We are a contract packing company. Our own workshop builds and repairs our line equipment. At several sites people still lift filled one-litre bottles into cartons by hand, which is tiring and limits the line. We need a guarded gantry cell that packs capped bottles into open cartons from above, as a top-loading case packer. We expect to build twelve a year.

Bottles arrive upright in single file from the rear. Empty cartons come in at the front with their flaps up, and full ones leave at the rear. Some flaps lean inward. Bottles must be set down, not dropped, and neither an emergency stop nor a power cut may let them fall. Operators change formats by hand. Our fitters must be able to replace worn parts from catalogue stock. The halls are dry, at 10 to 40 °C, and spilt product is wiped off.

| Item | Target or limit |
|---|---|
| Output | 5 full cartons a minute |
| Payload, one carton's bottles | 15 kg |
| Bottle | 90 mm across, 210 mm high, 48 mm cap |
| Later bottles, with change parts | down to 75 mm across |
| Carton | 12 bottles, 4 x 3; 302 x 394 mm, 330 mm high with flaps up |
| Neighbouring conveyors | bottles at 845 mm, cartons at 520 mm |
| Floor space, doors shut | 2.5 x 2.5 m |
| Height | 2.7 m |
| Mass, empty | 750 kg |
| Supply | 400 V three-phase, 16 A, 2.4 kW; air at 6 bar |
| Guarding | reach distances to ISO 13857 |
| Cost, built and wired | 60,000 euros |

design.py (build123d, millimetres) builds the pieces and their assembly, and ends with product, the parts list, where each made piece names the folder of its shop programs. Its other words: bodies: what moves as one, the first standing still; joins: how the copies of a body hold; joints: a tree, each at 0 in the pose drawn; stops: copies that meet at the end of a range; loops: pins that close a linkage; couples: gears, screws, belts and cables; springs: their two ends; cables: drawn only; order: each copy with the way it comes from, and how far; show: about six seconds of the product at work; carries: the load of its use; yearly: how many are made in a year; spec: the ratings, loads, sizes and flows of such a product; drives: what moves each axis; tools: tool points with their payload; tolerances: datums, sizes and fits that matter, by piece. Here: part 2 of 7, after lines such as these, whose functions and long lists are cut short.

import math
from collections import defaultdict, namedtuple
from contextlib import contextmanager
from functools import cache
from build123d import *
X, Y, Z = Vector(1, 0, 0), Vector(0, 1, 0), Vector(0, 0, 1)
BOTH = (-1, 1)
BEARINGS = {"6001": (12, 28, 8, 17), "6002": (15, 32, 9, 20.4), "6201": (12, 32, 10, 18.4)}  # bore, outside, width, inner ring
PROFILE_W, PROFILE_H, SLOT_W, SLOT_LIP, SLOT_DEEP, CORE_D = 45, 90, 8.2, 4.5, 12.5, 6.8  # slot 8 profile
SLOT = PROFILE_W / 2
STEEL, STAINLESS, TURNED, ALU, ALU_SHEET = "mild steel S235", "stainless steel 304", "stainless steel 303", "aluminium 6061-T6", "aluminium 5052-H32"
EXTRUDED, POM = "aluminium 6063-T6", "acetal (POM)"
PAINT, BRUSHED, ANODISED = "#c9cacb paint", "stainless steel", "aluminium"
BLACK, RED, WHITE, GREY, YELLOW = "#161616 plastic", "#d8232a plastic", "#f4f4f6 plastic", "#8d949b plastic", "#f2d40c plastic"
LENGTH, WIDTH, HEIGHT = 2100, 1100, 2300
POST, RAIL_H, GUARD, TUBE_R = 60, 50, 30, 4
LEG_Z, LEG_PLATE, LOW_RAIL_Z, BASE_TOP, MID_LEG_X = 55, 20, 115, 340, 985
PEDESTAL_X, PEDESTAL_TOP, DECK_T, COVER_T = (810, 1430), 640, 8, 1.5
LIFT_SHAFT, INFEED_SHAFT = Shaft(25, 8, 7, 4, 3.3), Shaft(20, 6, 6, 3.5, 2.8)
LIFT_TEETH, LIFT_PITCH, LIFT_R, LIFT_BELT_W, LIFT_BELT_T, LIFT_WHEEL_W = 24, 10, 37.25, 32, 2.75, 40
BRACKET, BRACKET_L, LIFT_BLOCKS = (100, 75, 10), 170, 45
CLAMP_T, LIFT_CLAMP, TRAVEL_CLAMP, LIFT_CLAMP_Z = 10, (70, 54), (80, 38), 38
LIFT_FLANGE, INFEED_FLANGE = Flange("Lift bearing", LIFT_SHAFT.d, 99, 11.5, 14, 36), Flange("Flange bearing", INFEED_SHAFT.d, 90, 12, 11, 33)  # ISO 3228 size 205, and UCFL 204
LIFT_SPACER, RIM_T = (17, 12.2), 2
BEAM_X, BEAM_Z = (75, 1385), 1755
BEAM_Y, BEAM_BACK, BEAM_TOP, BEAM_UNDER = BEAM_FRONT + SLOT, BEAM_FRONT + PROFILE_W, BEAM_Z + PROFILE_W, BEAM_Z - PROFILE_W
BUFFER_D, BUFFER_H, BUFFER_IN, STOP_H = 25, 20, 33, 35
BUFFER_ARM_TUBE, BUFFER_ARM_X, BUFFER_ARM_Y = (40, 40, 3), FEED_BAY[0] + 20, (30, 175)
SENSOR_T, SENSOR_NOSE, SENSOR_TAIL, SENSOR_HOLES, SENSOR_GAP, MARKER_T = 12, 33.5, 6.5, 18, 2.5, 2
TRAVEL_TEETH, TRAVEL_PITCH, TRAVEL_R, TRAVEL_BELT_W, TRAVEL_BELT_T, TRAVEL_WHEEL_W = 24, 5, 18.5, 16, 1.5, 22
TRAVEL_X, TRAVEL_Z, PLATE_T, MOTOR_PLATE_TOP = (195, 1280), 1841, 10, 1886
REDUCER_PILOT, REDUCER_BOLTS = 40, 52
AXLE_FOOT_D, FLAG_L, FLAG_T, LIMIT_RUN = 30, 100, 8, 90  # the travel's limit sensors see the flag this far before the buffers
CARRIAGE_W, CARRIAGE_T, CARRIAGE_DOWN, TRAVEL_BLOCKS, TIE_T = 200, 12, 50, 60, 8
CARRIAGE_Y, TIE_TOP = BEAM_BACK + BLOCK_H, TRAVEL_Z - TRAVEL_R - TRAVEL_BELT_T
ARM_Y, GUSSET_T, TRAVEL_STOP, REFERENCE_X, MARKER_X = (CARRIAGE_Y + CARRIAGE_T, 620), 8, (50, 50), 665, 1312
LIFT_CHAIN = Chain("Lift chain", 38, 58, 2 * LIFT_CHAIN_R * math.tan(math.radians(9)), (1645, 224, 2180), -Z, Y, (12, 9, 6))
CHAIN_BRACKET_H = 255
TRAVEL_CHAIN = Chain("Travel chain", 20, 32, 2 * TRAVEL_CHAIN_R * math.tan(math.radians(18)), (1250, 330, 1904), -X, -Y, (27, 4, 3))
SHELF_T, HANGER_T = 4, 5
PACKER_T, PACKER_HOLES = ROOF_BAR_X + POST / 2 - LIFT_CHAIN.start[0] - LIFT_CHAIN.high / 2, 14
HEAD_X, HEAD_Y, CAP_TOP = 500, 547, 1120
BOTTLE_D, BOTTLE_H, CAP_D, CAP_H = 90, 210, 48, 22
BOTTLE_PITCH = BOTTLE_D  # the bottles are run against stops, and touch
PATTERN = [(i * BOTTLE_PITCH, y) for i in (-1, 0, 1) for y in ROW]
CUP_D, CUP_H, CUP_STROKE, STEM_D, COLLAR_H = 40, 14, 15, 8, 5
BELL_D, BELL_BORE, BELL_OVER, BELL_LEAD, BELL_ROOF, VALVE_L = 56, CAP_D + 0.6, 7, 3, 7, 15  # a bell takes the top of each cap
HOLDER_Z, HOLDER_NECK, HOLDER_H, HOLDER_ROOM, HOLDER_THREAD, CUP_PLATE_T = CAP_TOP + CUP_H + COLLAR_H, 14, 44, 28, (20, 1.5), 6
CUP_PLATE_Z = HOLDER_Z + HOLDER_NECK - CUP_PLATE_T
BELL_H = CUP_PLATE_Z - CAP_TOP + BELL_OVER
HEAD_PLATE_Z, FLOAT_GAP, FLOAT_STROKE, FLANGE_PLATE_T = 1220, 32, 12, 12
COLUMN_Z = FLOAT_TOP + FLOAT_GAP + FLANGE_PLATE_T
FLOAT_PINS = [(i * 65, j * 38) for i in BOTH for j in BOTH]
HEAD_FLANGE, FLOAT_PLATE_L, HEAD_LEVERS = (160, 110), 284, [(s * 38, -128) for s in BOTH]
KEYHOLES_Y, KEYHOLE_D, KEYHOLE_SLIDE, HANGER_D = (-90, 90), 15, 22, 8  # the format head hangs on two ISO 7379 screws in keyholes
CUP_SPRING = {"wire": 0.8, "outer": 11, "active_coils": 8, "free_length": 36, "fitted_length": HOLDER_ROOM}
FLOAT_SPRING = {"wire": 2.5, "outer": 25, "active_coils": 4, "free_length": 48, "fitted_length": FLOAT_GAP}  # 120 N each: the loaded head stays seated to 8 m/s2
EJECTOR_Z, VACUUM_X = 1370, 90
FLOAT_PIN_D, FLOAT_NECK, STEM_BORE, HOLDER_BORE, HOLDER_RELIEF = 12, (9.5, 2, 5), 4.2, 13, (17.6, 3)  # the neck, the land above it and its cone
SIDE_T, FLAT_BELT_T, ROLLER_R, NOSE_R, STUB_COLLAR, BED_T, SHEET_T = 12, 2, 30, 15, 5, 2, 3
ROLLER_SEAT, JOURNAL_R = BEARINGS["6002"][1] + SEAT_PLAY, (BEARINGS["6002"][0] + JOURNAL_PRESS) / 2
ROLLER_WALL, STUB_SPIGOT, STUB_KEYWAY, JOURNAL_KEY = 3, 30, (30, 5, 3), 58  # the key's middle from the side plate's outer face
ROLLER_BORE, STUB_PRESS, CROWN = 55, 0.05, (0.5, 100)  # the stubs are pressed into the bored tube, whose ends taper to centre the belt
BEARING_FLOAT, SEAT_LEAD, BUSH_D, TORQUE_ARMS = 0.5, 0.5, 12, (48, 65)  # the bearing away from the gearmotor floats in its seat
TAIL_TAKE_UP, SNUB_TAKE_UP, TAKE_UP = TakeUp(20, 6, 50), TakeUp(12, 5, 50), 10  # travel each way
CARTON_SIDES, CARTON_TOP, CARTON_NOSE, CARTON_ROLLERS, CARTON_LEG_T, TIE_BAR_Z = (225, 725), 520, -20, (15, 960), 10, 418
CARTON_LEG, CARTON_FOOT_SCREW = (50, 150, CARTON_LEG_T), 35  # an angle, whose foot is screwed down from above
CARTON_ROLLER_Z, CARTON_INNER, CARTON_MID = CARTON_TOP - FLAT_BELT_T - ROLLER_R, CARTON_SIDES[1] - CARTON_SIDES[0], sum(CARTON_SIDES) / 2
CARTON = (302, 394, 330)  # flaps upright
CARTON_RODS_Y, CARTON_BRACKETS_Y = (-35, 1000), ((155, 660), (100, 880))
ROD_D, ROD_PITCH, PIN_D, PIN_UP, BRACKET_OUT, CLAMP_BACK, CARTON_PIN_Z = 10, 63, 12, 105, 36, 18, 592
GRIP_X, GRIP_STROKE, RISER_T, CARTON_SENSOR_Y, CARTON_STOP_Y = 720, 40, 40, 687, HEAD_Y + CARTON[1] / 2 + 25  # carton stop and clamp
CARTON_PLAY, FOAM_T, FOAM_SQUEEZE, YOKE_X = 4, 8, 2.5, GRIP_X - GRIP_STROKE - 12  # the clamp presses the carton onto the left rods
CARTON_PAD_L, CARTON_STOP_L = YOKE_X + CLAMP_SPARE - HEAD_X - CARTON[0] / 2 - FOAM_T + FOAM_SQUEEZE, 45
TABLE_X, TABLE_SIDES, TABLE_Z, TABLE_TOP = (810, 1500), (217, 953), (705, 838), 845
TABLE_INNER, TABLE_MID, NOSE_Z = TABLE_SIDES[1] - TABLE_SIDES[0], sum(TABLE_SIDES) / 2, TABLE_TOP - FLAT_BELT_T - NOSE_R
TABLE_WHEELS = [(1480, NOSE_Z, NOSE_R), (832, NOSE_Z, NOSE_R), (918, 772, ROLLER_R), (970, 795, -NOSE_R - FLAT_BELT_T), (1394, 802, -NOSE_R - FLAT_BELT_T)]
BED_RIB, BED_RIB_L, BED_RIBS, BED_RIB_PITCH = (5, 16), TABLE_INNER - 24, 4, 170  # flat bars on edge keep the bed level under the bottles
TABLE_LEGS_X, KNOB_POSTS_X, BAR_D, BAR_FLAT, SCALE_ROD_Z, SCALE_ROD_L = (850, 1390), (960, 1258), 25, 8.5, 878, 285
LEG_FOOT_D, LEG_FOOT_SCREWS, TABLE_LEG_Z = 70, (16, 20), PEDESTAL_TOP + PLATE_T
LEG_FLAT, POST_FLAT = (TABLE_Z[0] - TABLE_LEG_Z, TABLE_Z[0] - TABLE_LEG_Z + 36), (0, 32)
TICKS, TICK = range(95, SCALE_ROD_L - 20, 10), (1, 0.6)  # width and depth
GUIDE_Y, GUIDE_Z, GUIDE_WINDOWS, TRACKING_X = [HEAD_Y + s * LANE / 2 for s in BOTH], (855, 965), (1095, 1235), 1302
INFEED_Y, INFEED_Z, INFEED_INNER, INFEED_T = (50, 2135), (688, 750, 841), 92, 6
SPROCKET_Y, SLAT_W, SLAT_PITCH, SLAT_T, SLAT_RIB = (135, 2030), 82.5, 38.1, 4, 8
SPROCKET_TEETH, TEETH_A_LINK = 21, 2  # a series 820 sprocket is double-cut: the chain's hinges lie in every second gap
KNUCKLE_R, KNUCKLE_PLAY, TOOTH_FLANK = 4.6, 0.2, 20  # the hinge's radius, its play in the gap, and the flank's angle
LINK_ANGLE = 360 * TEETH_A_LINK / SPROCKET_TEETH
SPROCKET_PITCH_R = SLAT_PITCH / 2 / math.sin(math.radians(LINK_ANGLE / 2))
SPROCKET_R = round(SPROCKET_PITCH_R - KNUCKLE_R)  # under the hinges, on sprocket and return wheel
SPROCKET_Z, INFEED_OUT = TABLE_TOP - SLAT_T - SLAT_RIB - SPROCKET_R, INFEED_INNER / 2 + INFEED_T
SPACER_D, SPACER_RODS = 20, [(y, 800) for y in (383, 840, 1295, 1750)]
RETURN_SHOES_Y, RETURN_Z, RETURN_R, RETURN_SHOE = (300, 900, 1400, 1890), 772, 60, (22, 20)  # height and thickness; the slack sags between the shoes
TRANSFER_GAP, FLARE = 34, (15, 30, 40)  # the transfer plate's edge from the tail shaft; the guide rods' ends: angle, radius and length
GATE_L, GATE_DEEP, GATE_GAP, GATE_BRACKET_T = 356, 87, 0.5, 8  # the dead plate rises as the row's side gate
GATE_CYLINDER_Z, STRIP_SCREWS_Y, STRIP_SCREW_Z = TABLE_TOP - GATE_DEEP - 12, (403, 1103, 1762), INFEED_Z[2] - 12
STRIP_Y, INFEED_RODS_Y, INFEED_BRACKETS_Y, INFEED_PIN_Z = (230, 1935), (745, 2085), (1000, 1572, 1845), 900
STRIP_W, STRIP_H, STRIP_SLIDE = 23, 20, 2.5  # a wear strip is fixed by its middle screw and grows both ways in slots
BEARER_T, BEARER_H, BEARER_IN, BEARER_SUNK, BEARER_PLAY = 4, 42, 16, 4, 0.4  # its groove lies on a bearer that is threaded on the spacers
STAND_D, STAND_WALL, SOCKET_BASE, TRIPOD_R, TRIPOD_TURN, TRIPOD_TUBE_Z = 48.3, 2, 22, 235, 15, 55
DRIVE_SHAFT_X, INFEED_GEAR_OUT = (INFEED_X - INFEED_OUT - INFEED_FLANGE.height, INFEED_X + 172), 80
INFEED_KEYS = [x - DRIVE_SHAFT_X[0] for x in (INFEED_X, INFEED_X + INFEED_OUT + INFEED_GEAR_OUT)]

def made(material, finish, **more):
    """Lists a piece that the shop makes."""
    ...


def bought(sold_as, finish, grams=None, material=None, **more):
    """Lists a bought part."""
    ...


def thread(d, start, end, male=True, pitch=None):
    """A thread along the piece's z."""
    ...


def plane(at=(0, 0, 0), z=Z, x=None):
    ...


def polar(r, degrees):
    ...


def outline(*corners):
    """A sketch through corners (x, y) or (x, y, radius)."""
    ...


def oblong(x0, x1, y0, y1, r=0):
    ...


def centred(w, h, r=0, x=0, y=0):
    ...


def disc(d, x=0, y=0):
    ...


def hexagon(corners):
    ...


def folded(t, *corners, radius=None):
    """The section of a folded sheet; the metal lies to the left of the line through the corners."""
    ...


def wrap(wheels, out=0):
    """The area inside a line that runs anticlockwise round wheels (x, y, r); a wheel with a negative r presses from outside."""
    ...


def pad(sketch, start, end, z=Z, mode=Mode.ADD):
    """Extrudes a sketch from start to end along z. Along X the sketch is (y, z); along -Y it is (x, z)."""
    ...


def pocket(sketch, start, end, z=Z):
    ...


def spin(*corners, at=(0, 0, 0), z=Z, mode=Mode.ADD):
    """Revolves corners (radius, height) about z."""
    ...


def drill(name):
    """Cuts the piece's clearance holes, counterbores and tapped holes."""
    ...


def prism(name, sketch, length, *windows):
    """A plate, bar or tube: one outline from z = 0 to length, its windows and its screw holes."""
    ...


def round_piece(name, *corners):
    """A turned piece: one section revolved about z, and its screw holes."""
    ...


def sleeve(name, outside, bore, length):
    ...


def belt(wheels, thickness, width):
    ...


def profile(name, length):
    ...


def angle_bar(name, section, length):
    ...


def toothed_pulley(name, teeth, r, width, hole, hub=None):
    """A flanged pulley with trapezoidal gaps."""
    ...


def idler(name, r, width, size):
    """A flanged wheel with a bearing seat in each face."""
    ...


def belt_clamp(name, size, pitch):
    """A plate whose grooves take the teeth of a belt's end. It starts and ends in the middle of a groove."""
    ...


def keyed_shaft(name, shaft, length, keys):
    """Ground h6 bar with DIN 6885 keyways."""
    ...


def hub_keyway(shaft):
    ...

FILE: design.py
def lock_nut(d, corners, flats, height):
    with BuildPart() as part:
        pad(hexagon(corners), 0, flats)
        pad(disc(0.8 * corners), flats, height)
        pocket(disc(d), 0, height)
    return part.part


@bought("ISO7040 M12", None)
def make_axle_nut():
    return lock_nut(12, 20.8, 10.8, 14.4)


@bought("ISO7040 M10", None)
def make_bearing_nut():
    return lock_nut(10, 18.5, 8.4, 11.4)


@bought("ISO7089 M5", None)
def make_plain_washer():
    return sleeve("Plain washer", 10, 5.3, 1)


@bought("ISO7040 M8", None)
def make_flange_nut():
    return lock_nut(8, 15, 6.8, 9.2)


@bought("ISO4032 M8", None)
def make_counter_nut():
    return prism("Counter nut", hexagon(15), 6.8, disc(8))


@made(ALU, ANODISED)
def make_lift_stop():
    return prism("Lift stop", oblong(0, 40, -STOP_H / 2, STOP_H / 2), 64)


@bought("rubber buffer 25 x 20 with M6 stud", "black rubber", 22, "rubber NR", threads=[thread(6, 0, -10)])
def make_buffer():
    return round_piece("Buffer", (0, -10), (3, -10), (3, 0), (BUFFER_D / 2, 0), (BUFFER_D / 2, BUFFER_H, 2), (0, BUFFER_H))


@bought("inductive proximity sensor, flat 40 x 26 x 12, 5 mm range on all metals, 24 V PNP", "#6f7d82 plastic", 35, "PBT-GF30")
def make_axis_sensor():
    """It senses along +y."""
    half = [(13, -SENSOR_TAIL, 2), (13, SENSOR_NOSE - 10, 0), (7, SENSOR_NOSE, 0)]
    return prism("Axis sensor", outline(*half, *((-x, y, r) for x, y, r in half[::-1])), SENSOR_T)


# ---- Beam, carriage and column


@made(EXTRUDED, ANODISED)
def make_beam():
    return profile("Beam", BEAM_X[1] - BEAM_X[0])


@bought("end cap for a 45 x 90 profile", "#cfd0d2 plastic", 10, "PP")
def make_profile_end_cap():
    with BuildPart() as part:
        pad(centred(PROFILE_W, PROFILE_H, 3), 0, 2)
        for s in BOTH:
            pad(disc(CORE_D + 0.05, 0, s * SLOT), -10, 0)  # the pegs' crush ribs are drawn as pressed flat
        for s in BOTH:
            pocket(centred(2 * CORE_D, 3, 0, 0, SLOT + s * 3), -10, 0)  # one peg is a blade, which takes up the scatter of the cores
    return part.part


@bought("ribbed plug for 40 x 40 x 3 tube", "#3c3c3e plastic", 8, "LDPE")
def make_tube_plug():
    with BuildPart() as part:
        w, h, wall = BUFFER_ARM_TUBE
        pad(centred(w, h, TUBE_R), 0, 3)
        pad(centred(w - 2 * wall, h - 2 * wall, TUBE_R - wall), -10, 0)
        pocket(centred(w - 4 * wall, h - 4 * wall), -10, 0)
    return part.part


@made(STAINLESS, BRUSHED)
def make_reference_bracket():
    return prism("Reference bracket", oblong(21, 118, -16, 16, 4), HANGER_T)


@made(EXTRUDED, ANODISED)
def make_lift_bracket():
    return angle_bar("Lift bracket", BRACKET, BRACKET_L)


@made(ALU, ANODISED)
def make_lift_belt_clamp():
    return belt_clamp("Lift belt clamp", LIFT_CLAMP, LIFT_PITCH)


@made(ALU, ANODISED)
def make_travel_belt_clamp():
    return belt_clamp("Travel belt clamp", TRAVEL_CLAMP, TRAVEL_PITCH)


@made(ALU, ANODISED)
def make_motor_plate():
    return prism("Motor plate", oblong(-40, 40, BEAM_UNDER - TRAVEL_Z, MOTOR_PLATE_TOP - TRAVEL_Z, 6), PLATE_T, disc(REDUCER_PILOT))


@made(ALU, ANODISED)
def make_idler_plate():
    return prism("Idler plate", oblong(-30, 30, BEAM_Z + 5 - TRAVEL_Z, 22, 6), PLATE_T)


TRAVEL_DRIVE = "servo gearmotor 400 V 400 W 3000 rpm, planetary gearbox 5:1, 6 N m output, shaft 14, absolute encoder"


@bought(TRAVEL_DRIVE, "#1d2022 paint", 1300, "steel")
def make_travel_gearbox():
    with BuildPart() as part:
        pad(centred(72, 72, 8), 0, 70)
        pad(disc(80), 70, 112)
        pad(disc(REDUCER_PILOT - 0.04), -3, 0)
        spin((0, -3), (7.05, -3), (7.05, 14.95), (15.05, 14.95), (15.05, 40.05), (0, 40.05), mode=Mode.SUBTRACT)
        drill("Travel gearbox")
    return part.part


@bought(TRAVEL_DRIVE, "#9aa2ad paint", 2600, "aluminium")
def make_travel_motor():
    with BuildPart() as part:
        pad(centred(76, 76, 26), 112, 345)
        pad(oblong(-22, 22, -68, -30, 4), 195, 255)  # terminal box and angled plug
        pad(oblong(-14, 14, -104, -68, 5), 210, 240)
        pad(disc(22, 0, -90), 240, 285)
    return part.part


@bought(TRAVEL_DRIVE, "steel", 200, "steel")
def make_travel_output():
    with BuildPart() as part:
        spin((0, -45), (7, -45), (7, 15), (15, 15), (15, 40), (0, 40))
        pad(oblong(0, 9, -2.5, 2.5), -42, -14)  # DIN 6885 key
    return part.part


@bought("timing pulley AT5, 24 teeth, for a 16 mm belt, bore 14 with keyway", "#77797c paint", 70, "aluminium")
def make_travel_pulley():
    return toothed_pulley("Travel pulley", TRAVEL_TEETH, TRAVEL_R, TRAVEL_WHEEL_W, [disc(14), oblong(0, 9.3, -2.5, 2.5)], (30, 10))


@bought("toothed belt 16 AT5, polyurethane with steel cords", "#707274 plastic", 125, "TPU")
def make_travel_belt():
    return belt([(0, 0, TRAVEL_R), (TRAVEL_X[1] - TRAVEL_X[0], 0, TRAVEL_R)], TRAVEL_BELT_T, TRAVEL_BELT_W)  # teeth and ends left off


@made(ALU, ANODISED)
def make_travel_idler():
    return idler("Travel idler", TRAVEL_R, TRAVEL_WHEEL_W, "6001")


@made(TURNED, BRUSHED)
def make_idler_axle():
    """It stands on a wide foot, so that its screw carries no bending."""
    r, shoulder, end = BEARINGS["6001"][0] / 2 - 0.01, SLOT - TRAVEL_WHEEL_W / 2, SLOT + TRAVEL_WHEEL_W / 2 - 0.5
    return round_piece("Idler axle", (0, 0), (AXLE_FOOT_D / 2, 0), (AXLE_FOOT_D / 2, shoulder - 1.5), (8, shoulder - 1.5), (8, shoulder), (r, shoulder), (r, end - 0.5), (r - 0.5, end), (0, end))


@made(TURNED, BRUSHED)
def make_travel_sleeve():
    return sleeve("Travel sleeve", *LIFT_SPACER, TRAVEL_WHEEL_W - 2 * BEARINGS["6001"][2])


@made(ALU, ANODISED)
def make_travel_stop():
    return prism("Travel stop", oblong(0, TRAVEL_STOP[1], -15, 15), TRAVEL_STOP[0])


@made(ALU_SHEET, ANODISED)
def make_limit_flag():
    return prism("Limit flag", oblong(-FLAG_L / 2, FLAG_L / 2, SENSOR_NOSE + SENSOR_GAP, ARM_Y[0] - BEAM_Y, 3), FLAG_T)


@made(STAINLESS, "#5d636e paint")
def make_marker_plate():
    return prism("Marker plate", centred(66, PROFILE_H, 3), MARKER_T)


@made(ALU, ANODISED)
def make_carriage_plate():
    return prism("Carriage plate", oblong(-CARRIAGE_W / 2, CARRIAGE_W / 2, -CARRIAGE_DOWN, TIE_TOP - TIE_T - BEAM_Z, 4), CARRIAGE_T)


@made(ALU, ANODISED)
def make_tie_plate():
    """Its ear passes over the travel's reference sensor."""
    w, back, ear = CARRIAGE_W / 2, ARM_Y[0] - BEAM_Y, -SLOT - SENSOR_T
    return prism("Tie plate", outline((-w, ear, 4), (25 - w, ear, 4), (25 - w, -20, 8), (w, -20, 4), (w, back, 4), (-w, back, 4)), TIE_T)


@made(EXTRUDED, ANODISED)
def make_arm():
    return profile("Arm", ARM_Y[1] - ARM_Y[0])


@made(EXTRUDED, ANODISED)
def make_column():
    return profile("Column", BEAM_UNDER - COLUMN_Z)


@made(ALU_SHEET, ANODISED)
def make_column_gusset():
    return prism("Column gusset", centred(PROFILE_H, 120, 5), GUSSET_T)


def chain_link(name, chain, pins=True, eyes=True):
    """Two cheeks with pins at x = 0 and eyes one pitch on; it bends toward +y. An end link has a floor for its screws and no inner bar."""
    r, w, p = chain.high / 2, chain.wide / 2, chain.pitch
    gap = r * math.tan(math.pi / 2 / (chain.runs[1] + 1)) + 2
    with BuildPart() as part:
        for s in BOTH:
            outer, inner = sorted((s * w, s * (w - 2))), sorted((s * (w - 1.9), s * (w - 4.1)))
            pad(oblong(-r, p + r, -r, r, r), *sorted((s * w, s * (w - 4))))
            for y in ((-r, r - 3) if pins and eyes else (-r,)):
                pad(oblong(gap, p - gap, y, y + 3), *sorted((0, s * (w - 4))))
            if pins:
                pocket(centred(2 * r + 1, 2 * r), *outer)
                pad(disc(0.7 * r), *outer)
            if eyes:
                pocket(centred(2 * r + 1, 2 * r, 0, p), *inner)
                pocket(disc(0.7 * r + 0.3, p), *outer)
        drill(name)
    return part.part


BIG_CHAIN, SMALL_CHAIN = "energy chain 38 x 58, bend radius 140, with swivelling end links", "energy chain 20 x 32, bend radius 45, with swivelling end links"


@bought(BIG_CHAIN, BLACK, 32, "PA6")
def make_lift_chain_link():
    return chain_link("Lift chain link", LIFT_CHAIN)


@bought(BIG_CHAIN, BLACK, 30, "PA6")
def make_lift_chain_anchor():
    return chain_link("Lift chain anchor", LIFT_CHAIN, pins=False)


@bought(BIG_CHAIN, BLACK, 30, "PA6")
def make_lift_chain_end():
    return chain_link("Lift chain end", LIFT_CHAIN, eyes=False)


@bought(SMALL_CHAIN, BLACK, 8, "PA6")
def make_travel_chain_link():
    return chain_link("Travel chain link", TRAVEL_CHAIN)


@bought(SMALL_CHAIN, BLACK, 8, "PA6")
def make_travel_chain_anchor():
    return chain_link("Travel chain anchor", TRAVEL_CHAIN, pins=False)


@bought(SMALL_CHAIN, BLACK, 8, "PA6")
def make_travel_chain_end():
    return chain_link("Travel chain end", TRAVEL_CHAIN, eyes=False)


@bought("spacer sleeve 8 x 5.3 x 17", BLACK, 1, "PA6")
def make_anchor_spacer():
    return sleeve("Anchor spacer", 8, 5.3, TRAVEL_CHAIN.high - 3)


@made(ALU_SHEET, ANODISED)
def make_chain_shelf():
    return prism("Chain shelf", oblong(-SLOT, 105, -45, 45, 5), SHELF_T)


@made(ALU, ANODISED)
def make_chain_bar():
    return prism("Chain bar", centred(30, TIE_T), TRAVEL_CHAIN.start[1] + 25 - BEAM_BACK)


@made(STAINLESS, BRUSHED)
def make_chain_bracket():
    with BuildPart() as part:
        pad(folded(HANGER_T, (-HANGER_T, 76), (-HANGER_T, 0), (39, 0)), 0, CHAIN_BRACKET_H)
        pocket(oblong(-10, 40, -1, 15), 85, CHAIN_BRACKET_H)
        drill("Chain bracket")
    return part.part


@made(STAINLESS, BRUSHED)
def make_chain_hanger():
    return prism("Chain hanger", oblong(-35, 35, -65, 40, 4), HANGER_T)


@made(ALU_SHEET, ANODISED)
def make_hanger_packer():
    return prism("Hanger packer", centred(60, 30, 3), PACKER_T)


# ---- Head


@made(ALU, ANODISED)
def make_head_flange():
    return prism("Head flange", centred(*HEAD_FLANGE, 15), FLANGE_PLATE_T, *(disc(FLOAT_PIN_D, x, y) for x, y in FLOAT_PINS))


@made(TURNED, BRUSHED)
def make_float_pin():
    """Its land centres the head at rest; its neck lets the head tilt when one corner strikes; its shoulder ends the stroke."""
    shoulder, top, r, (neck, land, cone) = FLOAT_GAP - FLOAT_STROKE, FLOAT_GAP + FLANGE_PLATE_T, FLOAT_PIN_D / 2 - 0.05, FLOAT_NECK
    return round_piece("Float pin", (0, 0), (7.5, 0), (7.5, shoulder), (neck / 2, shoulder), (neck / 2, top - land - cone), (r, top - land), (r, top - 0.5), (r - 0.5, top), (0, top))


@bought("washer DIN 9021 M6", "steel", 3, STAINLESS)
def make_wide_washer():
    return sleeve("Wide washer", 18, 6.4, 1.6)


def coil(name, spring):
    return sleeve(name, spring["outer"], spring["outer"] - 2 * spring["wire"], spring["fitted_length"])


@made(STAINLESS, BRUSHED)
def make_float_spring():
    return coil("Float spring", FLOAT_SPRING)


@made(STAINLESS, BRUSHED)
def make_cup_spring():
    return coil("Cup spring", CUP_SPRING)


@made(ALU, ANODISED)
def make_float_plate():
    """The format head slides in toward +y until its screws meet the keyholes' ends; its levers enter the open slots."""
    w, h, r = HEAD_FLANGE[0] / 2, FLOAT_PLATE_L / 2, HANGER_D / 2
    slots = [corner for x, y in HEAD_LEVERS for corner in ((x - r, -h, 2), (x - r, y + r + 1, r), (x + r, y + r + 1, r), (x + r, -h, 2))]
    side = [(56, -h, 10), (w, -HEAD_FLANGE[1] / 2, 30), (w, HEAD_FLANGE[1] / 2, 30), (56, h, 10)]
    with BuildPart() as part:
        pad(outline(*slots, *side, *((-x, y, corner) for x, y, corner in side[::-1])), 0, PLATE_T)
        for y in KEYHOLES_Y:
            pocket(oblong(-r, r, y - KEYHOLE_SLIDE, y + r, r), 0, PLATE_T)
            pocket(disc(KEYHOLE_D, 0, y - KEYHOLE_SLIDE), 0, PLATE_T)
        drill("Float plate")
    return part.part


@bought("shoulder screw ISO 7379 8 x 12, M6", "steel", 11, "steel", threads=[thread(6, 0, -11)])
def make_hanger_screw():
    with BuildPart() as part:
        r = HANGER_D / 2 - 0.02
        spin((0, -11), (3, -11), (3, 0), (r, 0), (r, 12), (6.5, 12), (6.5, 17), (6, 17.5), (0, 17.5))
        pocket(hexagon(4.6), 14, 17.5)
    return part.part


@made(ALU, ANODISED)
def make_head_plate():
    return prism("Head plate", centred(220, 320, 20), PLATE_T, *(disc(16, s * VACUUM_X, 0) for s in BOTH))


@made(ALU, "#2a2a2c paint")
def make_head_pillar():
    return prism("Head pillar", disc(16), HEAD_PLATE_Z - CUP_PLATE_Z - CUP_PLATE_T)


@made(ALU_SHEET, ANODISED)
def make_cup_plate():
    return prism("Cup plate", centred(2 * BOTTLE_PITCH + BELL_D, 3 * BOTTLE_PITCH + BELL_D, BELL_D / 2), CUP_PLATE_T, *(disc(HOLDER_THREAD[0] + 0.3, x, y) for x, y in PATTERN))


@made("PET", "clear", threads=[thread(HOLDER_THREAD[0], 0, BELL_ROOF, False, HOLDER_THREAD[1])])
def make_centring_bell():
    """The holder's nut. Its mouth draws a cap under the cup from 5 off centre, and its wall takes the side force."""
    r, hole = BELL_BORE / 2, HOLDER_THREAD[0] / 2
    return round_piece("Centring bell", (hole, 0), (BELL_D / 2, 0), (BELL_D / 2, BELL_H), (r + BELL_LEAD, BELL_H), (r, BELL_H - BELL_LEAD - 1), (r, BELL_ROOF), (hole, BELL_ROOF))


@made(POM, BLACK, threads=[thread(HOLDER_THREAD[0], 0, HOLDER_NECK - HOLDER_RELIEF[1], pitch=HOLDER_THREAD[1])])
def make_cup_holder():
    """The stem's bush, with the spring's room inside."""
    r, t, neck, run_out, room = HOLDER_THREAD[0] / 2, HOLDER_NECK, HOLDER_RELIEF[0] / 2, HOLDER_NECK - HOLDER_RELIEF[1], HOLDER_BORE / 2
    return round_piece("Cup holder", (room, 0), (r - 1, 0), (r, 1), (r, run_out), (neck, run_out), (neck, t), (21, t), (21, t + 3), (9, t + 14), (9, HOLDER_H - 1), (8, HOLDER_H),
                       (STEM_D / 2, HOLDER_H), (STEM_D / 2, HOLDER_ROOM), (room, HOLDER_ROOM))


@made(TURNED, BRUSHED)
def make_cup_stem():
    r = STEM_D / 2 - 0.05
    return round_piece("Cup stem", (STEM_BORE / 2, -COLLAR_H), (6, -COLLAR_H), (6, 0), (r, 0), (r, HOLDER_H - 0.4), (r - 0.4, HOLDER_H), (STEM_BORE / 2, HOLDER_H))


@bought("flat suction cup 40 mm, silicone, M5 nipple", "black rubber", 10, "silicone", threads=[thread(5, CUP_H, CUP_H + 5)])
def make_suction_cup():
    return round_piece("Suction cup", (1.25, 2), (CUP_D / 2 - 2, 0), (CUP_D / 2, 0), (CUP_D / 2, 1), (9, 4), (6, 4), (6, CUP_H), (2.5, CUP_H), (2.5, CUP_H + 5), (1.25, CUP_H + 5))


@bought("push-in elbow M5 for 4 mm tube", BLACK, 6, "PBT-GF30", threads=[thread(5, 0, -5)])
def make_cup_elbow():
    with BuildPart() as part:
        spin((0, -5), (2.5, -5), (2.5, 0), (6.5, 0), (6.5, 18, 3), (0, 18))
        pad(disc(10, 0, 11), 0, 20, X)
        pocket(disc(2.5), -5, 11)
        pocket(disc(4, 0, 11), -2, 20, X)
    return part.part


@bought("vacuum manifold, two circuits of six 4 mm ports", "#2a2a2c paint", 330, "aluminium")
def make_vacuum_manifold():
    return prism("Vacuum manifold", centred(200, 26, 3), 28)


@bought("vacuum flow valve M5 for 4 mm tube, shuts to 1.5 l/min when its cup is open", "steel", 4, "aluminium", threads=[thread(5, 0, -5)])
def make_flow_valve():
    with BuildPart() as part:
        spin((1, -5), (2.5, -5), (2.5, 0), (4, 0), (4, VALVE_L), (2, VALVE_L), (2, 5), (1, 5))
        pad(hexagon(10.4), 0, 5)
        pocket(disc(2), 0, 5)
    return part.part


@bought("vacuum ejector with normally open 24 V valve and vacuum sensor, -85 kPa, 35 l/min", "#6b6d70 paint", 190, "aluminium")
def make_ejector():
    return prism("Ejector", centred(64, 72, 3), 20)


@bought("adjustable clamping lever M6 x 20", RED, 32, "zinc", threads=[thread(6, 0, -20)])
def make_clamping_lever():
    with BuildPart() as part:
        spin((0, -20), (3, -20), (3, 0), (6.5, 0), (7.5, 26, 3), (0, 26))
        pad(outline((0, 15), (44, 27, 2), (44, 34, 2), (0, 25)), -4, 4, -Y)
    return part.part


BOTTLE = "1 litre HDPE bottle, capped"  # weighed empty; the filling counts as payload


@bought(BOTTLE, WHITE, 45, "HDPE", prop=True)
def make_bottle():
    r, neck = BOTTLE_D / 2, BOTTLE_H - CAP_H
    return round_piece("Bottle", (0, 0), (r, 0, 9), (r, neck - 26, 36), (20, neck - 3), (20, BOTTLE_H - 2), (0, BOTTLE_H - 2))


@bought(BOTTLE, "#0b9438 plastic", 5, "PP")
def make_bottle_cap():
    return round_piece("Bottle cap", (20, BOTTLE_H - CAP_H), (CAP_D / 2, BOTTLE_H - CAP_H), (CAP_D / 2, BOTTLE_H, 2), (0, BOTTLE_H), (0, BOTTLE_H - 2), (20, BOTTLE_H - 2))


# ---- Conveyor parts that are shared


def roller_stub(name, *journal):
    """Pressed into the roller's tube; z = 0 is the bearing's shoulder."""
    r, rim, c, end = (ROLLER_BORE + STUB_PRESS) / 2, ROLLER_R - CROWN[0], STUB_COLLAR, -STUB_COLLAR - STUB_SPIGOT
    return round_piece(name, (0, end), (r - 1, end), (r, end + 2), (r, -c), (rim, -c), (rim, -2), (9.5, -2), (9.5, 0), (JOURNAL_R, 0), (JOURNAL_R, 10.5), (7, 11), *journal)


def roller_tube(name, inner):
    length, seat, bore_r = inner - 2 * STUB_COLLAR, STUB_SPIGOT + 2, ROLLER_BORE / 2
    half = [(ROLLER_R - ROLLER_WALL, seat), (bore_r, seat), (bore_r, 0.5), (bore_r + 0.5, 0), (ROLLER_R - CROWN[0], 0), (ROLLER_R, CROWN[1])]
    return round_piece(name, *half, *((r, length - z) for r, z in half[::-1]))


@made(STEEL, "zinc steel")
def make_roller_stub():
    return roller_stub("Roller stub", (0, 11))


@made(STEEL, "zinc steel")
def make_drive_stub():
    with BuildPart() as part:
        add(roller_stub("Drive stub", (7, 89), (6, 90), (0, 90)))
        length, width, depth = STUB_KEYWAY
        pocket(centred(width, length, width / 2, 0, SIDE_T + JOURNAL_KEY), 7 - depth, 7, X)  # DIN 6885
    return part.part

@bought("parallel key DIN 6885 A 5 x 5 x 30", "steel", 6, "steel")
def make_short_key():
    return prism("Short key", centred(30, 5, 2.5), 5)


@made(STEEL, "zinc steel")
def make_carton_roller_tube():
    return roller_tube("Carton roller tube", CARTON_INNER)


@made(STEEL, "zinc steel")
def make_table_roller_tube():
    return roller_tube("Table roller tube", TABLE_INNER)


BELT_DRIVE = "worm geared motor 400 V 0.18 kW, gearbox 20:1, 14 N m output, hollow shaft 14, with torque arm"


@bought(BELT_DRIVE, "#55595e paint", 5300, "aluminium")
def make_belt_gearmotor():
    with BuildPart() as part:
        z = JOURNAL_KEY
        pad(oblong(-77, 0, -14, 14, 6), 1, 8)
        for arm in TORQUE_ARMS:
            pocket(disc(BUSH_D, -arm), 1, 8)
        pad(disc(50), 1, z - 32)
        pad(oblong(-40, 40, -57, 40, 12), z - 32, z + 32)
        spin((0, 40), (28, 40), (28, 95), (55, 95), (55, 250, 14), (0, 250), at=(0, -30, z), z=X)
        pad(oblong(120, 190, 15, 60, 6), z - 35, z + 35)
        spin((0, 0), (12.55, 0), (12.55, z - 10.05), (20.05, z - 10.05), (20.05, z + 10.05), (12.55, z + 10.05), (12.55, z + 32), (0, z + 32), mode=Mode.SUBTRACT)
        drill("Belt gearmotor")
    return part.part


@bought(BELT_DRIVE, "steel", 300, "steel")
def make_belt_output():
    with BuildPart() as part:
        z = JOURNAL_KEY
        spin((7, z - 32), (12.5, z - 32), (12.5, z - 10), (20, z - 10), (20, z + 10), (12.5, z + 10), (12.5, z + 20), (7, z + 20))
        pocket(oblong(0, 9.3, -2.5, 2.5), z - 32, z + 20)
    return part.part


@bought("bonded rubber bush 12 x 6.2 x 9 with steel sleeves", "steel", 4, "steel")
def make_torque_bush():
    return sleeve("Torque bush", BUSH_D + 0.02, 6.2, 9)


def bed(name, width, length):
    with BuildPart() as part:
        pad(folded(BED_T, (width / 2, -22), (width / 2, 0), (-width / 2, 0), (-width / 2, -22)), 0, length, X)
        drill(name)
    return part.part


def side_plate(name, sketch, seat, slot, inner_face):
    """A conveyor's side, with the take-up's slot, and a seat for a 6002 bearing in its inner face."""
    _, outside, deep, _ = BEARINGS["6002"]
    r, deep = ROLLER_SEAT / 2, deep + (0 if inner_face else BEARING_FLOAT)
    with BuildPart() as part:
        pad(sketch, 0, SIDE_T)
        pocket(slot, 0, SIDE_T)
        pocket(disc(outside - 3, *seat), 0, SIDE_T)
        spin((0, 0), (r + SEAT_LEAD, 0), (r, SEAT_LEAD), (r, deep), (0, deep), at=(*seat, inner_face), z=-Z if inner_face else Z, mode=Mode.SUBTRACT)
        drill(name)
    return part.part


def take_up_slot(take_up, x, y, way):
    w = take_up.axle + 0.1
    return centred(w + 2 * TAKE_UP * way.X, w + 2 * TAKE_UP * way.Y, w / 2, x, y)


def take_up_roller(name, take_up, r, inner):
    w, hole = inner / 2 - 3, take_up.axle / 2 + 0.03
    return round_piece(name, (hole, -w), (r, -w), (r, w), (hole, w))


def take_up_axle(name, take_up, inner):
    w, r = inner / 2, take_up.axle / 2
    half = [(r, w - 2.9), (r + 2, w - 2.9), (r + 2, w - 0.3), (r, w - 0.3), (r, w + SIDE_T - 0.5), (0, w + SIDE_T - 0.5)]
    return round_piece(name, *((x, -z) for x, z in half[::-1]), *half)


@bought("guide rail bracket for a 12 mm pin", BLACK, 150, "PA6-GF30")
def make_guide_bracket():
    with BuildPart() as part:
        top = PIN_UP + 21
        pad(outline((0, -22), (16, -22, 6), (16, 12), (BRACKET_OUT + 16, 60, 40), (BRACKET_OUT + 16, top, 6), (BRACKET_OUT - 16, top, 6), (BRACKET_OUT - 16, 66, 10), (0, 29)), -20, 20, -Y)
        pocket(disc(PIN_D + 0.1, 0, PIN_UP), 0, 60, X)
        drill("Guide bracket")
    return part.part


@bought("double rod clip for two 10 mm guide rods", BLACK, 85, "PA6-GF30")
def make_rod_clip():
    with BuildPart() as part:
        pad(centred(70, ROD_PITCH + 20, 10), -1.5, CLAMP_BACK, X)
        for s in BOTH:
            pocket(disc(ROD_D, 0, s * ROD_PITCH / 2), -35, 35, -Y)
        drill("Rod clip")
    return part.part


@bought("star knob 50, M8 x 25", BLACK, 40, "PA6-GF30", threads=[thread(8, 25, 0)])
def make_star_knob():
    with BuildPart() as part:
        spin((0, 0), (3.2, 0), (4, 0.8), (4, 25), (10, 25), (11, 42), (25, 50), (25, 60, 4), (0, 60))
        with PolarLocations(31, 5):
            Cylinder(12, 130, mode=Mode.SUBTRACT)
    return part.part


@made(TURNED, BRUSHED)
def make_long_guide_pin():
    return prism("Long guide pin", disc(PIN_D), 170)


@made(TURNED, BRUSHED)
def make_guide_pin():
    return prism("Guide pin", disc(PIN_D), 120)


@made(TURNED, BRUSHED)
def make_short_guide_pin():
    return prism("Short guide pin", disc(PIN_D), 60)


@made(STAINLESS, BRUSHED)
def make_carton_guide_rod():
    return prism("Carton guide rod", disc(ROD_D), CARTON_RODS_Y[1] - CARTON_RODS_Y[0])


@made(STAINLESS, BRUSHED)
def make_infeed_guide_rod():
    with BuildPart() as part:
        angle, radius, tail = FLARE
        length = INFEED_RODS_Y[1] - INFEED_RODS_Y[0]
        with BuildLine(Plane.XZ):
            Line((0, 0), (0, length))
            bend = CenterArc((radius, length), radius, 180, -angle)
            Line(bend @ 1, bend @ 1 + (bend % 1) * tail)
        with BuildSketch():
            Circle(ROD_D / 2)
        sweep()
    return part.part


@bought("diffuse photoelectric sensor M18 x 1, 24 V PNP", BLACK, 30, "PBT-GF30", threads=[thread(18, 0, -SHEET_T, pitch=1)])
def make_photo_sensor():
    return round_piece("Photo sensor", (0, -SHEET_T), (9, -SHEET_T), (9, 0), (13, 0), (13, 26), (6, 26), (6, 38), (0, 38))


@made(STAINLESS, BRUSHED)
def make_sensor_flag():
    return prism("Sensor flag", oblong(-24, 24, -15, PIN_UP + 20, 6), HANGER_T)


# ---- Carton belt


def carton_side(name, inner_face):
    skin = outline((CARTON_NOSE, -48, 8), (WIDTH, -48, 4), (WIDTH, 28, 4), (CARTON_NOSE, 28, 22))
    return side_plate(name, skin, (CARTON_ROLLERS[1], 0), take_up_slot(TAIL_TAKE_UP, CARTON_ROLLERS[0], 0, X), inner_face)


@made(ALU, ANODISED)
def make_left_carton_side():
    return carton_side("Left carton side", SIDE_T)


@made(ALU, ANODISED)
def make_right_carton_side():
    return carton_side("Right carton side", 0)


@made(STAINLESS, BRUSHED)
def make_carton_bed():
    return bed("Carton bed", CARTON_INNER, CARTON_ROLLERS[1] - CARTON_ROLLERS[0] - 85)


TAIL_ROLLER = "conveyor roller 60 x 494 on ball bearings, axle 20 cross-tapped M6"


@bought(TAIL_ROLLER, "zinc steel", 1500, "steel")
def make_tail_roller():
    return take_up_roller("Tail roller", TAIL_TAKE_UP, ROLLER_R, CARTON_INNER)


@bought(TAIL_ROLLER, "steel", 1290, "steel")
def make_tail_roller_axle():
    return take_up_axle("Tail roller axle", TAIL_TAKE_UP, CARTON_INNER)


@bought("flat conveyor belt 490 wide, blue PVC on fabric, closed by a spiral lace and pin", "#4643a8 plastic", 2300, "PVC")
def make_carton_belt():
    return belt([(y, 0, ROLLER_R) for y in CARTON_ROLLERS], FLAT_BELT_T, CARTON_INNER - 10)


@made(ALU, ANODISED)
def make_carton_belt_leg():
    return angle_bar("Carton belt leg", CARTON_LEG, POST)


@made(ALU, ANODISED)
def make_tie_bar():
    return prism("Tie bar", disc(25), CARTON_INNER + 2 * SIDE_T)


@made(ALU, ANODISED)
def make_cylinder_riser():
    return prism("Cylinder riser", oblong(-25, 25, -128, -16), RISER_T)


GRIP_CYLINDER = "compact guided pneumatic cylinder, bore 20, stroke 40, 6 bar, with two reed position sensors"


@bought(GRIP_CYLINDER, ANODISED, 420, "aluminium")
def make_carton_cylinder():
    with BuildPart() as part:
        pad(centred(76, 32, 3), 0, 75, X)
        pocket(disc(20), 10, 20 + GRIP_STROKE, X)
        for y in (-28, 0, 28):
            pocket(disc(10.05, y), 0, 75 if y else 10, X)
        drill("Carton cylinder")
    return part.part


@bought(GRIP_CYLINDER, "steel", 190, "steel")
def make_carton_cylinder_yoke():
    with BuildPart() as part:
        pad(centred(76, 30, 3), -GRIP_STROKE - 12, -GRIP_STROKE - 2, X)
        for y in (-28, 0, 28):
            pad(disc(10, y), -GRIP_STROKE - 2, 35 if y else 10, X)
        pad(disc(19.95), 10, 20, X)
        drill("Carton cylinder yoke")
    return part.part


@made(ALU, ANODISED)
def make_carton_pad():
    return prism("Carton pad", centred(76, 30, 4), CARTON_PAD_L)


@bought("self-adhesive sponge rubber pad 76 x 30 x 8", "black rubber", 3, "EPDM foam")
def make_clamp_facing():
    return prism("Clamp facing", centred(76, 30, 4), FOAM_T)  # drawn at its free thickness


@made(POM, WHITE)
def make_carton_stop():
    return prism("Carton stop", centred(50, 30, 4), CARTON_STOP_L)


@bought("corrugated carton for twelve bottles", "#b8a878 paint", 380, "card", prop=True)
def make_carton():
    with BuildPart() as part:
        w, d, h = CARTON
        pad(centred(w, d), 0, h)
        pocket(centred(w - 6, d - 6), 4, h)
    return part.part


# ---- Collating table


def table_side(name, inner_face):
    seat, snub = ((x - TABLE_X[0], z - TABLE_Z[0]) for x, z, _ in TABLE_WHEELS[2:4])
    return side_plate(name, oblong(0, TABLE_X[1] - TABLE_X[0], 0, TABLE_Z[1] - TABLE_Z[0], 3), seat, take_up_slot(SNUB_TAKE_UP, *snub, Y), inner_face)


@made(ALU, ANODISED)
def make_front_table_side():
    return table_side("Front table side", 0)


@made(ALU, ANODISED)
def make_rear_table_side():
    return table_side("Rear table side", SIDE_T)


@made(STAINLESS, BRUSHED)
def make_table_bed():
    return bed("Table bed", TABLE_INNER, TABLE_WHEELS[0][0] - TABLE_WHEELS[1][0] - 40)


@made(STAINLESS, BRUSHED)
def make_bed_rib():
    return prism("Bed rib", centred(*BED_RIB), BED_RIB_L)


NOSE_ROLLER = "conveyor roller 30 x 726 on ball bearings, axle tapped M8"


@bought(NOSE_ROLLER, BRUSHED, 800, STAINLESS)
def make_nose_roller():
    w = TABLE_INNER / 2 - 5
    return round_piece("Nose roller", (6.03, -w), (NOSE_R, -w), (NOSE_R, w), (6.03, w))


@bought(NOSE_ROLLER, BRUSHED, 640, STAINLESS)
def make_nose_roller_axle():
    w = TABLE_INNER / 2
    return round_piece("Nose roller axle", (0, -w), (7.5, -w), (7.5, 4.9 - w), (6, 4.9 - w), (6, w - 4.9), (7.5, w - 4.9), (7.5, w), (0, w))


SNUB_ROLLER = "conveyor roller 30 x 730 on ball bearings, axle 12 cross-tapped M5"


@bought(SNUB_ROLLER, BRUSHED, 800, STAINLESS)
def make_snub_roller():
    return take_up_roller("Snub roller", SNUB_TAKE_UP, NOSE_R, TABLE_INNER)


@bought(SNUB_ROLLER, BRUSHED, 670, STAINLESS)
def make_snub_roller_axle():
    return take_up_axle("Snub roller axle", SNUB_TAKE_UP, TABLE_INNER)


@bought("flat conveyor belt 716 wide, blue PVC on fabric, closed by a spiral lace and pin", "#4643a8 plastic", 2400, "PVC")
def make_collating_belt():
    return belt([(x - TABLE_X[0], z - TABLE_Z[0], r) for x, z, r in TABLE_WHEELS], FLAT_BELT_T, TABLE_INNER - 20)


def flatted_bar(name, length, flat):
    """Round bar with a flat toward +x, whose shoulder bears on a side plate's edge."""
    with BuildPart() as part:
        pad(disc(BAR_D), 0, length)
        pocket(oblong(BAR_FLAT, BAR_D, -BAR_D, BAR_D), *flat)
        drill(name)
    return part.part


@made(ALU, ANODISED)
def make_table_leg():
    return flatted_bar("Table leg", LEG_FLAT[1], LEG_FLAT)


@made(ALU, ANODISED)
def make_leg_foot():
    return prism("Leg foot", disc(LEG_FOOT_D), PLATE_T)


@made(ALU, ANODISED)
def make_knob_post():
    return flatted_bar("Knob post", SCALE_ROD_Z + 50 - TABLE_Z[1], POST_FLAT)


@made(STAINLESS, "#d6d668 paint")
def make_scale_rod():
    """Its ticks are the scale for the side guide."""
    with BuildPart() as part:
        pad(disc(PIN_D), 0, SCALE_ROD_L)
        with Locations(*((PIN_D / 2, 0, z) for z in TICKS)):
            Box(2 * TICK[1], PIN_D, TICK[0], mode=Mode.SUBTRACT)
    return part.part


def side_guide(name, out, flange, *corners):
    """A guide plate in (x, z) about the table's end, with its top folded outward along the flange."""
    x0, (z0, z1) = TABLE_X[0], GUIDE_Z
    line = [(0, z1 - z0 - 20), (0, z1 - z0), (out * 25, z1 - z0)]
    with BuildPart() as part:
        pad(outline(*((x - x0, z - z0, *r) for x, z, *r in corners)), *sorted((0, -out * SHEET_T)), -Y)
        pad(folded(SHEET_T, *line[::-out]), flange[0] - x0, flange[1] - x0, X)
        for x in GUIDE_WINDOWS:
            pocket(disc(55, x - x0, 58), -SHEET_T, SHEET_T, -Y)
        drill(name)
    return part.part


@made(STAINLESS, BRUSHED)
def make_front_bottle_guide():
    (z0, z1), low = GUIDE_Z, GUIDE_Z[1] - 14
    return side_guide("Front bottle guide", -1, (975, 1330), (815, z0, 4), (1377, z0, 4), (1377, low, 18), (965, low), (965, 1005, 4), (1080, 1005, 4), (1080, 1065, 6), (920, 1065, 6), (920, low, 4), (815, low, 4))


@made(STAINLESS, BRUSHED)
def make_rear_bottle_guide():
    (z0, z1), low = GUIDE_Z, GUIDE_Z[1] - 14
    return side_guide("Rear bottle guide", 1, (1080, 1490), (815, z0, 4), (1500, z0, 4), (1500, low, 4), (1070, low), (1070, 1055, 4), (1030, 1055, 4), (1030, low, 4), (815, low, 4))


@made(STAINLESS, BRUSHED)
def make_end_fence():
    y0, y1, a, b = -TABLE_INNER / 2 - SIDE_T, TABLE_INNER / 2 + SIDE_T, GUIDE_Y[0] - 12 - TABLE_MID, GUIDE_Y[1] + 12 - TABLE_MID
    return prism("End fence", outline((y0, -50, 3), (y1, -50, 3), (y1, 0, 3), (b, 0, 5), (b, 165, 5), (a, 165, 5), (a, 0, 5), (y0, 0, 3)), SHEET_T)


@made(ALU, ANODISED)
def make_tracking_block():
    return prism("Tracking block", centred(40, 30, 3), 16)


@made(ALU, ANODISED)
def make_jack_block():
    return prism("Jack block", centred(30, 50, 3), 16)


# ---- Infeed


def infeed_side(name):
    (y0, y1), (z0, z1, z2) = INFEED_Y, (z - SPROCKET_Z for z in INFEED_Z)
    skin = outline((y0, z0), (215, z0), (215, z1, 5), (1875, z1, 5), (1875, z0), (y1, z0), (y1, z2), (y0 + 26, z2), (y0, z2 - 26))
    hole, tail = INFEED_FLANGE.hole - 1, SPROCKET_Y[1]
    slots = [centred(w + 2 * TAKE_UP, w, w / 2, tail + k * INFEED_FLANGE.bolts / 2) for k, w in ((-1, hole), (0, 24), (1, hole))]  # the tail shaft takes up the chain
    slots += [centred(5 + 2 * STRIP_SLIDE, INFEED_T, INFEED_T / 2, y, STRIP_SCREW_Z - SPROCKET_Z) for y in STRIP_SCREWS_Y[::2]]  # for M5
    return prism(name, skin, INFEED_T, disc(34, SPROCKET_Y[0], 0), *slots)


@made(STAINLESS, BRUSHED)
def make_left_infeed_side():
    return infeed_side("Left infeed side")


@made(STAINLESS, BRUSHED)
def make_right_infeed_side():
    return infeed_side("Right infeed side")


@made(TURNED, BRUSHED)
def make_infeed_spacer():
    return prism("Infeed spacer", disc(SPACER_D), INFEED_INNER)


@made(ALU, ANODISED)
def make_infeed_floor():
    return prism("Infeed floor", centred(INFEED_INNER, 130, 2), PLATE_T)


@made(ALU, ANODISED)
def make_infeed_end():
    return prism("Infeed end", oblong(-INFEED_INNER / 2, INFEED_INNER / 2, 0, 122, 2), PLATE_T)


@made(STAINLESS, BRUSHED)
def make_drive_hood():
    with BuildPart() as part:
        top = TABLE_TOP + 2 - INFEED_Z[0]
        pad(folded(COVER_T, (0, 0), (0, top - 30), (30, top), (290, top)), -INFEED_OUT + 0.5, INFEED_OUT - 0.5, X)
        drill("Drive hood")
    return part.part


@made(STAINLESS, BRUSHED)
def make_dead_plate():
    """Down, it bridges chain and table; up, it keeps the row in line while the chain runs."""
    half = [(38, -GATE_DEEP), (38, -60), (60, -38), (GATE_L / 2, -38, 4), (GATE_L / 2, 0)]
    with BuildPart() as part:
        pad(folded(BED_T, (-34, -GATE_DEEP), (0, -GATE_DEEP), (0, 0), (-19, 0)), -GATE_L / 2, GATE_L / 2, -Y)
        pad(outline(*half, *((-y, *rest) for y, *rest in half[::-1])), -34, 0, X, Mode.INTERSECT)
        pocket(centred(16, 60, 8, STRIP_SCREWS_Y[0] - HEAD_Y, -40), -BED_T, 0, X)
        drill("Dead plate")
    return part.part


@made(ALU_SHEET, ANODISED)
def make_gate_bracket():
    half = [(45, -60, 8), (70, 0, 8), (70, 44, 5), (46, 44, 5), (46, 0, 4)]
    return prism("Gate bracket", outline(*half, *((-y, z, r) for y, z, r in half[::-1])), GATE_BRACKET_T)


@made(STAINLESS, BRUSHED)
def make_transfer_plate():
    """It carries the bottles from the conveyor before this one over the chain's return wheel."""
    with BuildPart() as part:
        reach, w = INFEED_Y[1] - SPROCKET_Y[1] - TRANSFER_GAP, INFEED_INNER / 2 - 1
        pad(folded(SHEET_T, (SHEET_T, -105), (SHEET_T, 0), (-reach, 0)), -w, w, X)
        drill("Transfer plate")
    return part.part


@made("HDPE", "#26262a plastic")
def make_return_shoe():
    with BuildPart() as part:
        high, thick = RETURN_SHOE
        pad(disc(2 * RETURN_R, 0, -RETURN_R), 0, thick)
        pad(oblong(-40, 40, -high, 5, 3), 0, thick, mode=Mode.INTERSECT)
        drill("Return shoe")
    return part.part


STRIP_GROOVE = [(BEARER_IN + s * (BEARER_T + BEARER_PLAY) / 2, up - STRIP_H) for s, up in ((-1, 0), (-1, BEARER_SUNK), (1, BEARER_SUNK), (1, 0))]
WEAR_STRIP = [(0, -STRIP_H), *STRIP_GROOVE, (STRIP_W, -STRIP_H), (STRIP_W, 0), (4, 0), (4, 3.5), (0, 3.5)]


@made("HDPE", "#26262a plastic")
def make_wear_strip():
    return prism("Wear strip", outline(*WEAR_STRIP), STRIP_Y[1] - STRIP_Y[0])


@made(ALU_SHEET, ANODISED)
def make_strip_bearer():
    top = INFEED_Z[2] - STRIP_H + BEARER_SUNK - SPROCKET_Z
    holes = [disc(SPACER_D + BEARER_PLAY, y, z - SPROCKET_Z) for y, z in SPACER_RODS]
    return prism("Strip bearer", oblong(*STRIP_Y, top - BEARER_H, top, 3), BEARER_T, *holes)


@bought("slat top chain 820-K325, 82.5 wide, 38.1 pitch, brown acetal", "#b98a5c plastic", 3500, POM)
def make_slat_chain():
    shoes = [(RETURN_SHOES_Y[k], RETURN_Z - RETURN_R - SPROCKET_Z, -RETURN_R - SLAT_T - SLAT_RIB) for k in (0, -1)]
    wheels = [(SPROCKET_Y[0], 0, SPROCKET_R), *shoes, (SPROCKET_Y[1], 0, SPROCKET_R)]
    seated = math.ceil(180 / LINK_ANGLE) + 1
    with BuildPart() as part:  # only the hinges that lie in the sprocket are drawn
        pad(wrap(wheels, SLAT_RIB + SLAT_T), -SLAT_W / 2, SLAT_W / 2)
        pocket(wrap(wheels), -21, 21)
        pocket(disc(2 * (SPROCKET_PITCH_R + KNUCKLE_PLAY), SPROCKET_Y[0]), -21, 21)
        with Locations((SPROCKET_Y[0], 0)), PolarLocations(SPROCKET_PITCH_R, seated, 90, seated * LINK_ANGLE):
            Cylinder(KNUCKLE_R, 42)
        for side in ((-SLAT_W / 2, -21), (21, SLAT_W / 2)):
            pocket(wrap(wheels, SLAT_RIB), *side)
        with Locations((SPROCKET_Y[0] + SLAT_PITCH, TABLE_TOP - SPROCKET_Z)), GridLocations(SLAT_PITCH, 0, 49, 1, align=Align.MIN):
            Box(1.5, SLAT_T, SLAT_W, mode=Mode.SUBTRACT)
    return part.part


def tooth_gaps(teeth):
    """Round seats for the hinges of a series 820 chain, between flanks that let them swing in and out."""
    seat = KNUCKLE_R + KNUCKLE_PLAY
    apex = SPROCKET_R + seat - seat / math.sin(math.radians(TOOTH_FLANK))
    out, aside = polar(SLAT_PITCH / 2, TOOTH_FLANK)
    gap = outline((apex, 0, seat), (apex + out, -aside), (apex + out, aside))
    with BuildSketch() as sketch:
        with PolarLocations(0, teeth, 90):
            add(gap)
    return sketch.sketch


def chain_wheel(name, teeth):
    with BuildPart() as part:
        pad(disc(2 * (SPROCKET_PITCH_R if teeth else SPROCKET_R)), -21, 21)
        pad(disc(44), 21, 35)
        pocket(disc(INFEED_SHAFT.d), -21, 35)
        if teeth:
            pocket(hub_keyway(INFEED_SHAFT), -21, 35)
            pocket(tooth_gaps(teeth), -21, 21)
        drill(name)
    return part.part


@bought(f"double-cut sprocket for slat chain 820, {SPROCKET_TEETH / TEETH_A_LINK:g} effective teeth ({SPROCKET_TEETH} at half pitch), pitch diameter {2 * SPROCKET_PITCH_R:.1f}, bore 20 with keyway", BLACK, 420, "PA6-GF30")
def make_drive_sprocket():
    return chain_wheel("Drive sprocket", SPROCKET_TEETH)


@bought(f"return wheel for slat chain 820, plain tread {2 * SPROCKET_R} across, bore 20", BLACK, 400, "PA6-GF30")
def make_return_wheel():
    return chain_wheel("Return wheel", 0)


@made(TURNED, BRUSHED)
def make_infeed_drive_shaft():
    return keyed_shaft("Infeed drive shaft", INFEED_SHAFT, DRIVE_SHAFT_X[1] - DRIVE_SHAFT_X[0], INFEED_KEYS)


@made(TURNED, BRUSHED)
def make_infeed_tail_shaft():
    return keyed_shaft("Infeed tail shaft", INFEED_SHAFT, 2 * (INFEED_OUT + INFEED_FLANGE.height + 2), [])


INFEED_DRIVE = "right-angle geared motor 400 V 0.25 kW, gearbox 39:1, 40 N m output, flange, hollow shaft 20"
INFEED_MOTOR_AT = (58, 0, INFEED_GEAR_OUT + 6)


@bought(INFEED_DRIVE, "#f0f0f0 paint", 2900, "aluminium")
def make_infeed_gearbox():
    with BuildPart() as part:
        z = INFEED_GEAR_OUT
        spin((0, 0), (66, 0), (66, 8), (36, 8), (36, 36), (52, 44), (52, 128, 5), (0, 128))
        spin((0, -72), (62, -72), (62, -66), (36, -50), (34, 62, 8), (0, 62), at=INFEED_MOTOR_AT, z=Y)
        for angle in (45, 145, 215, 315):  # the flange's ribs
            out = Vector(*polar(1, angle))
            extrude(Plane((0, 0, 0), out, out.cross(Z)) * outline((30, 8), (62, 8), (48, 43), (30, 43)), amount=3, both=True)
        with Locations(plane(Vector(INFEED_MOTOR_AT) - Y * 62, Y)), PolarLocations(54, 4, 45):  # the motor's bolts
            Cylinder(5, 12)
        spin((0, 0), (17.55, 0), (17.55, z - 10.05), (25.05, z - 10.05), (25.05, z + 10.05), (17.55, z + 10.05), (17.55, 128), (0, 128), mode=Mode.SUBTRACT)
        drill("Infeed gearbox")
    return part.part


@bought(INFEED_DRIVE, "#c6c6c6 paint", 6200, "aluminium")
def make_infeed_motor():
    with BuildPart() as part:
        spin((0, -285), (80, -285, 14), (80, -232), (62, -232), (62, -92), (70, -92), (70, -72, 6), (0, -72), at=INFEED_MOTOR_AT, z=Y)
        with BuildSketch(plane(Vector(INFEED_MOTOR_AT) - Y * 232, Y)):
            with PolarLocations(68, 28):
                Rectangle(16, 6)
        extrude(amount=140)
        pad(oblong(115, 170, -185, -100, 6), INFEED_GEAR_OUT - 29, INFEED_GEAR_OUT + 41)  # terminal box
    return part.part


@bought(INFEED_DRIVE, BLACK, 40, "PP")
def make_infeed_shaft_cover():
    return round_piece("Infeed shaft cover", (0, 128), (47, 128), (47, 136, 3), (0, 136))


@bought(INFEED_DRIVE, "steel", 600, "steel")
def make_infeed_output():
    with BuildPart() as part:
        z = INFEED_GEAR_OUT
        spin((INFEED_SHAFT.d / 2, 30), (17.5, 30), (17.5, z - 10), (25, z - 10), (25, z + 10), (17.5, z + 10), (17.5, 120), (INFEED_SHAFT.d / 2, 120))
        pocket(hub_keyway(INFEED_SHAFT), 30, 120)
    return part.part


def slit_collar(outside, z0, z1, floor):
    """Features of a collar for the 48.3 tube, slit toward -y between two lugs."""
    pad(disc(outside), z0, z1)
    pad(oblong(-18, 18, -outside / 2 - 16, 0, 4), max(z0, floor + 8), z1)
    pocket(disc(STAND_D), floor, z1)
    pocket(oblong(-1, 1, -outside, 0), floor, z1)


@bought("conveyor support socket for 48.3 tube", BLACK, 260, "PA6-GF30")
def make_tube_socket():
    with BuildPart() as part:
        pad(centred(88, 88, 8), 0, SOCKET_BASE)
        slit_collar(64, SOCKET_BASE, 72, SOCKET_BASE)
        drill("Tube socket")
    return part.part


@bought("clamp collar for 48.3 tube", BRUSHED, 180, STAINLESS)
def make_tube_collar():
    with BuildPart() as part:
        slit_collar(60, 0, 22, -8)
        drill("Tube collar")
    return part.part


@bought("tripod base for 48.3 tube", "#303032 plastic", 1300, "PA6-GF30")
def make_tripod():
    with BuildPart() as part:
        leg = outline((28, 105), (120, 100, 200), (TRIPOD_R - 15, 60), (TRIPOD_R + 15, 60), (TRIPOD_R + 15, 112, 10), (130, 165, 300), (28, 175))
        for k in range(3):
            out = Vector(*polar(1, 120 * k - 30))
            extrude(Plane((0, 0, 0), out, out.cross(Z)) * leg, amount=16, both=True)
        slit_collar(76, 100, 220, 92)
        drill("Tripod")
    return part.part


@bought("levelling foot M12 x 70, pad 55", "#4a4a4c plastic", 90, STAINLESS, threads=[thread(12, 20, 85)])
def make_tripod_foot():
    return round_piece("Tripod foot", (0, 0), (28, 0), (28, 5, 2), (6, 16), (6, 85), (0, 85))


@made(STAINLESS, BRUSHED)
def make_infeed_post():
    return sleeve("Infeed post", STAND_D, STAND_D - 2 * STAND_WALL, INFEED_Z[0] - BASE_TOP - 2 * SOCKET_BASE)


@made(STAINLESS, BRUSHED)
def make_tripod_tube():
    return sleeve("Tripod tube", STAND_D, STAND_D - 2 * STAND_WALL, INFEED_Z[0] - SOCKET_BASE - TRIPOD_TUBE_Z)
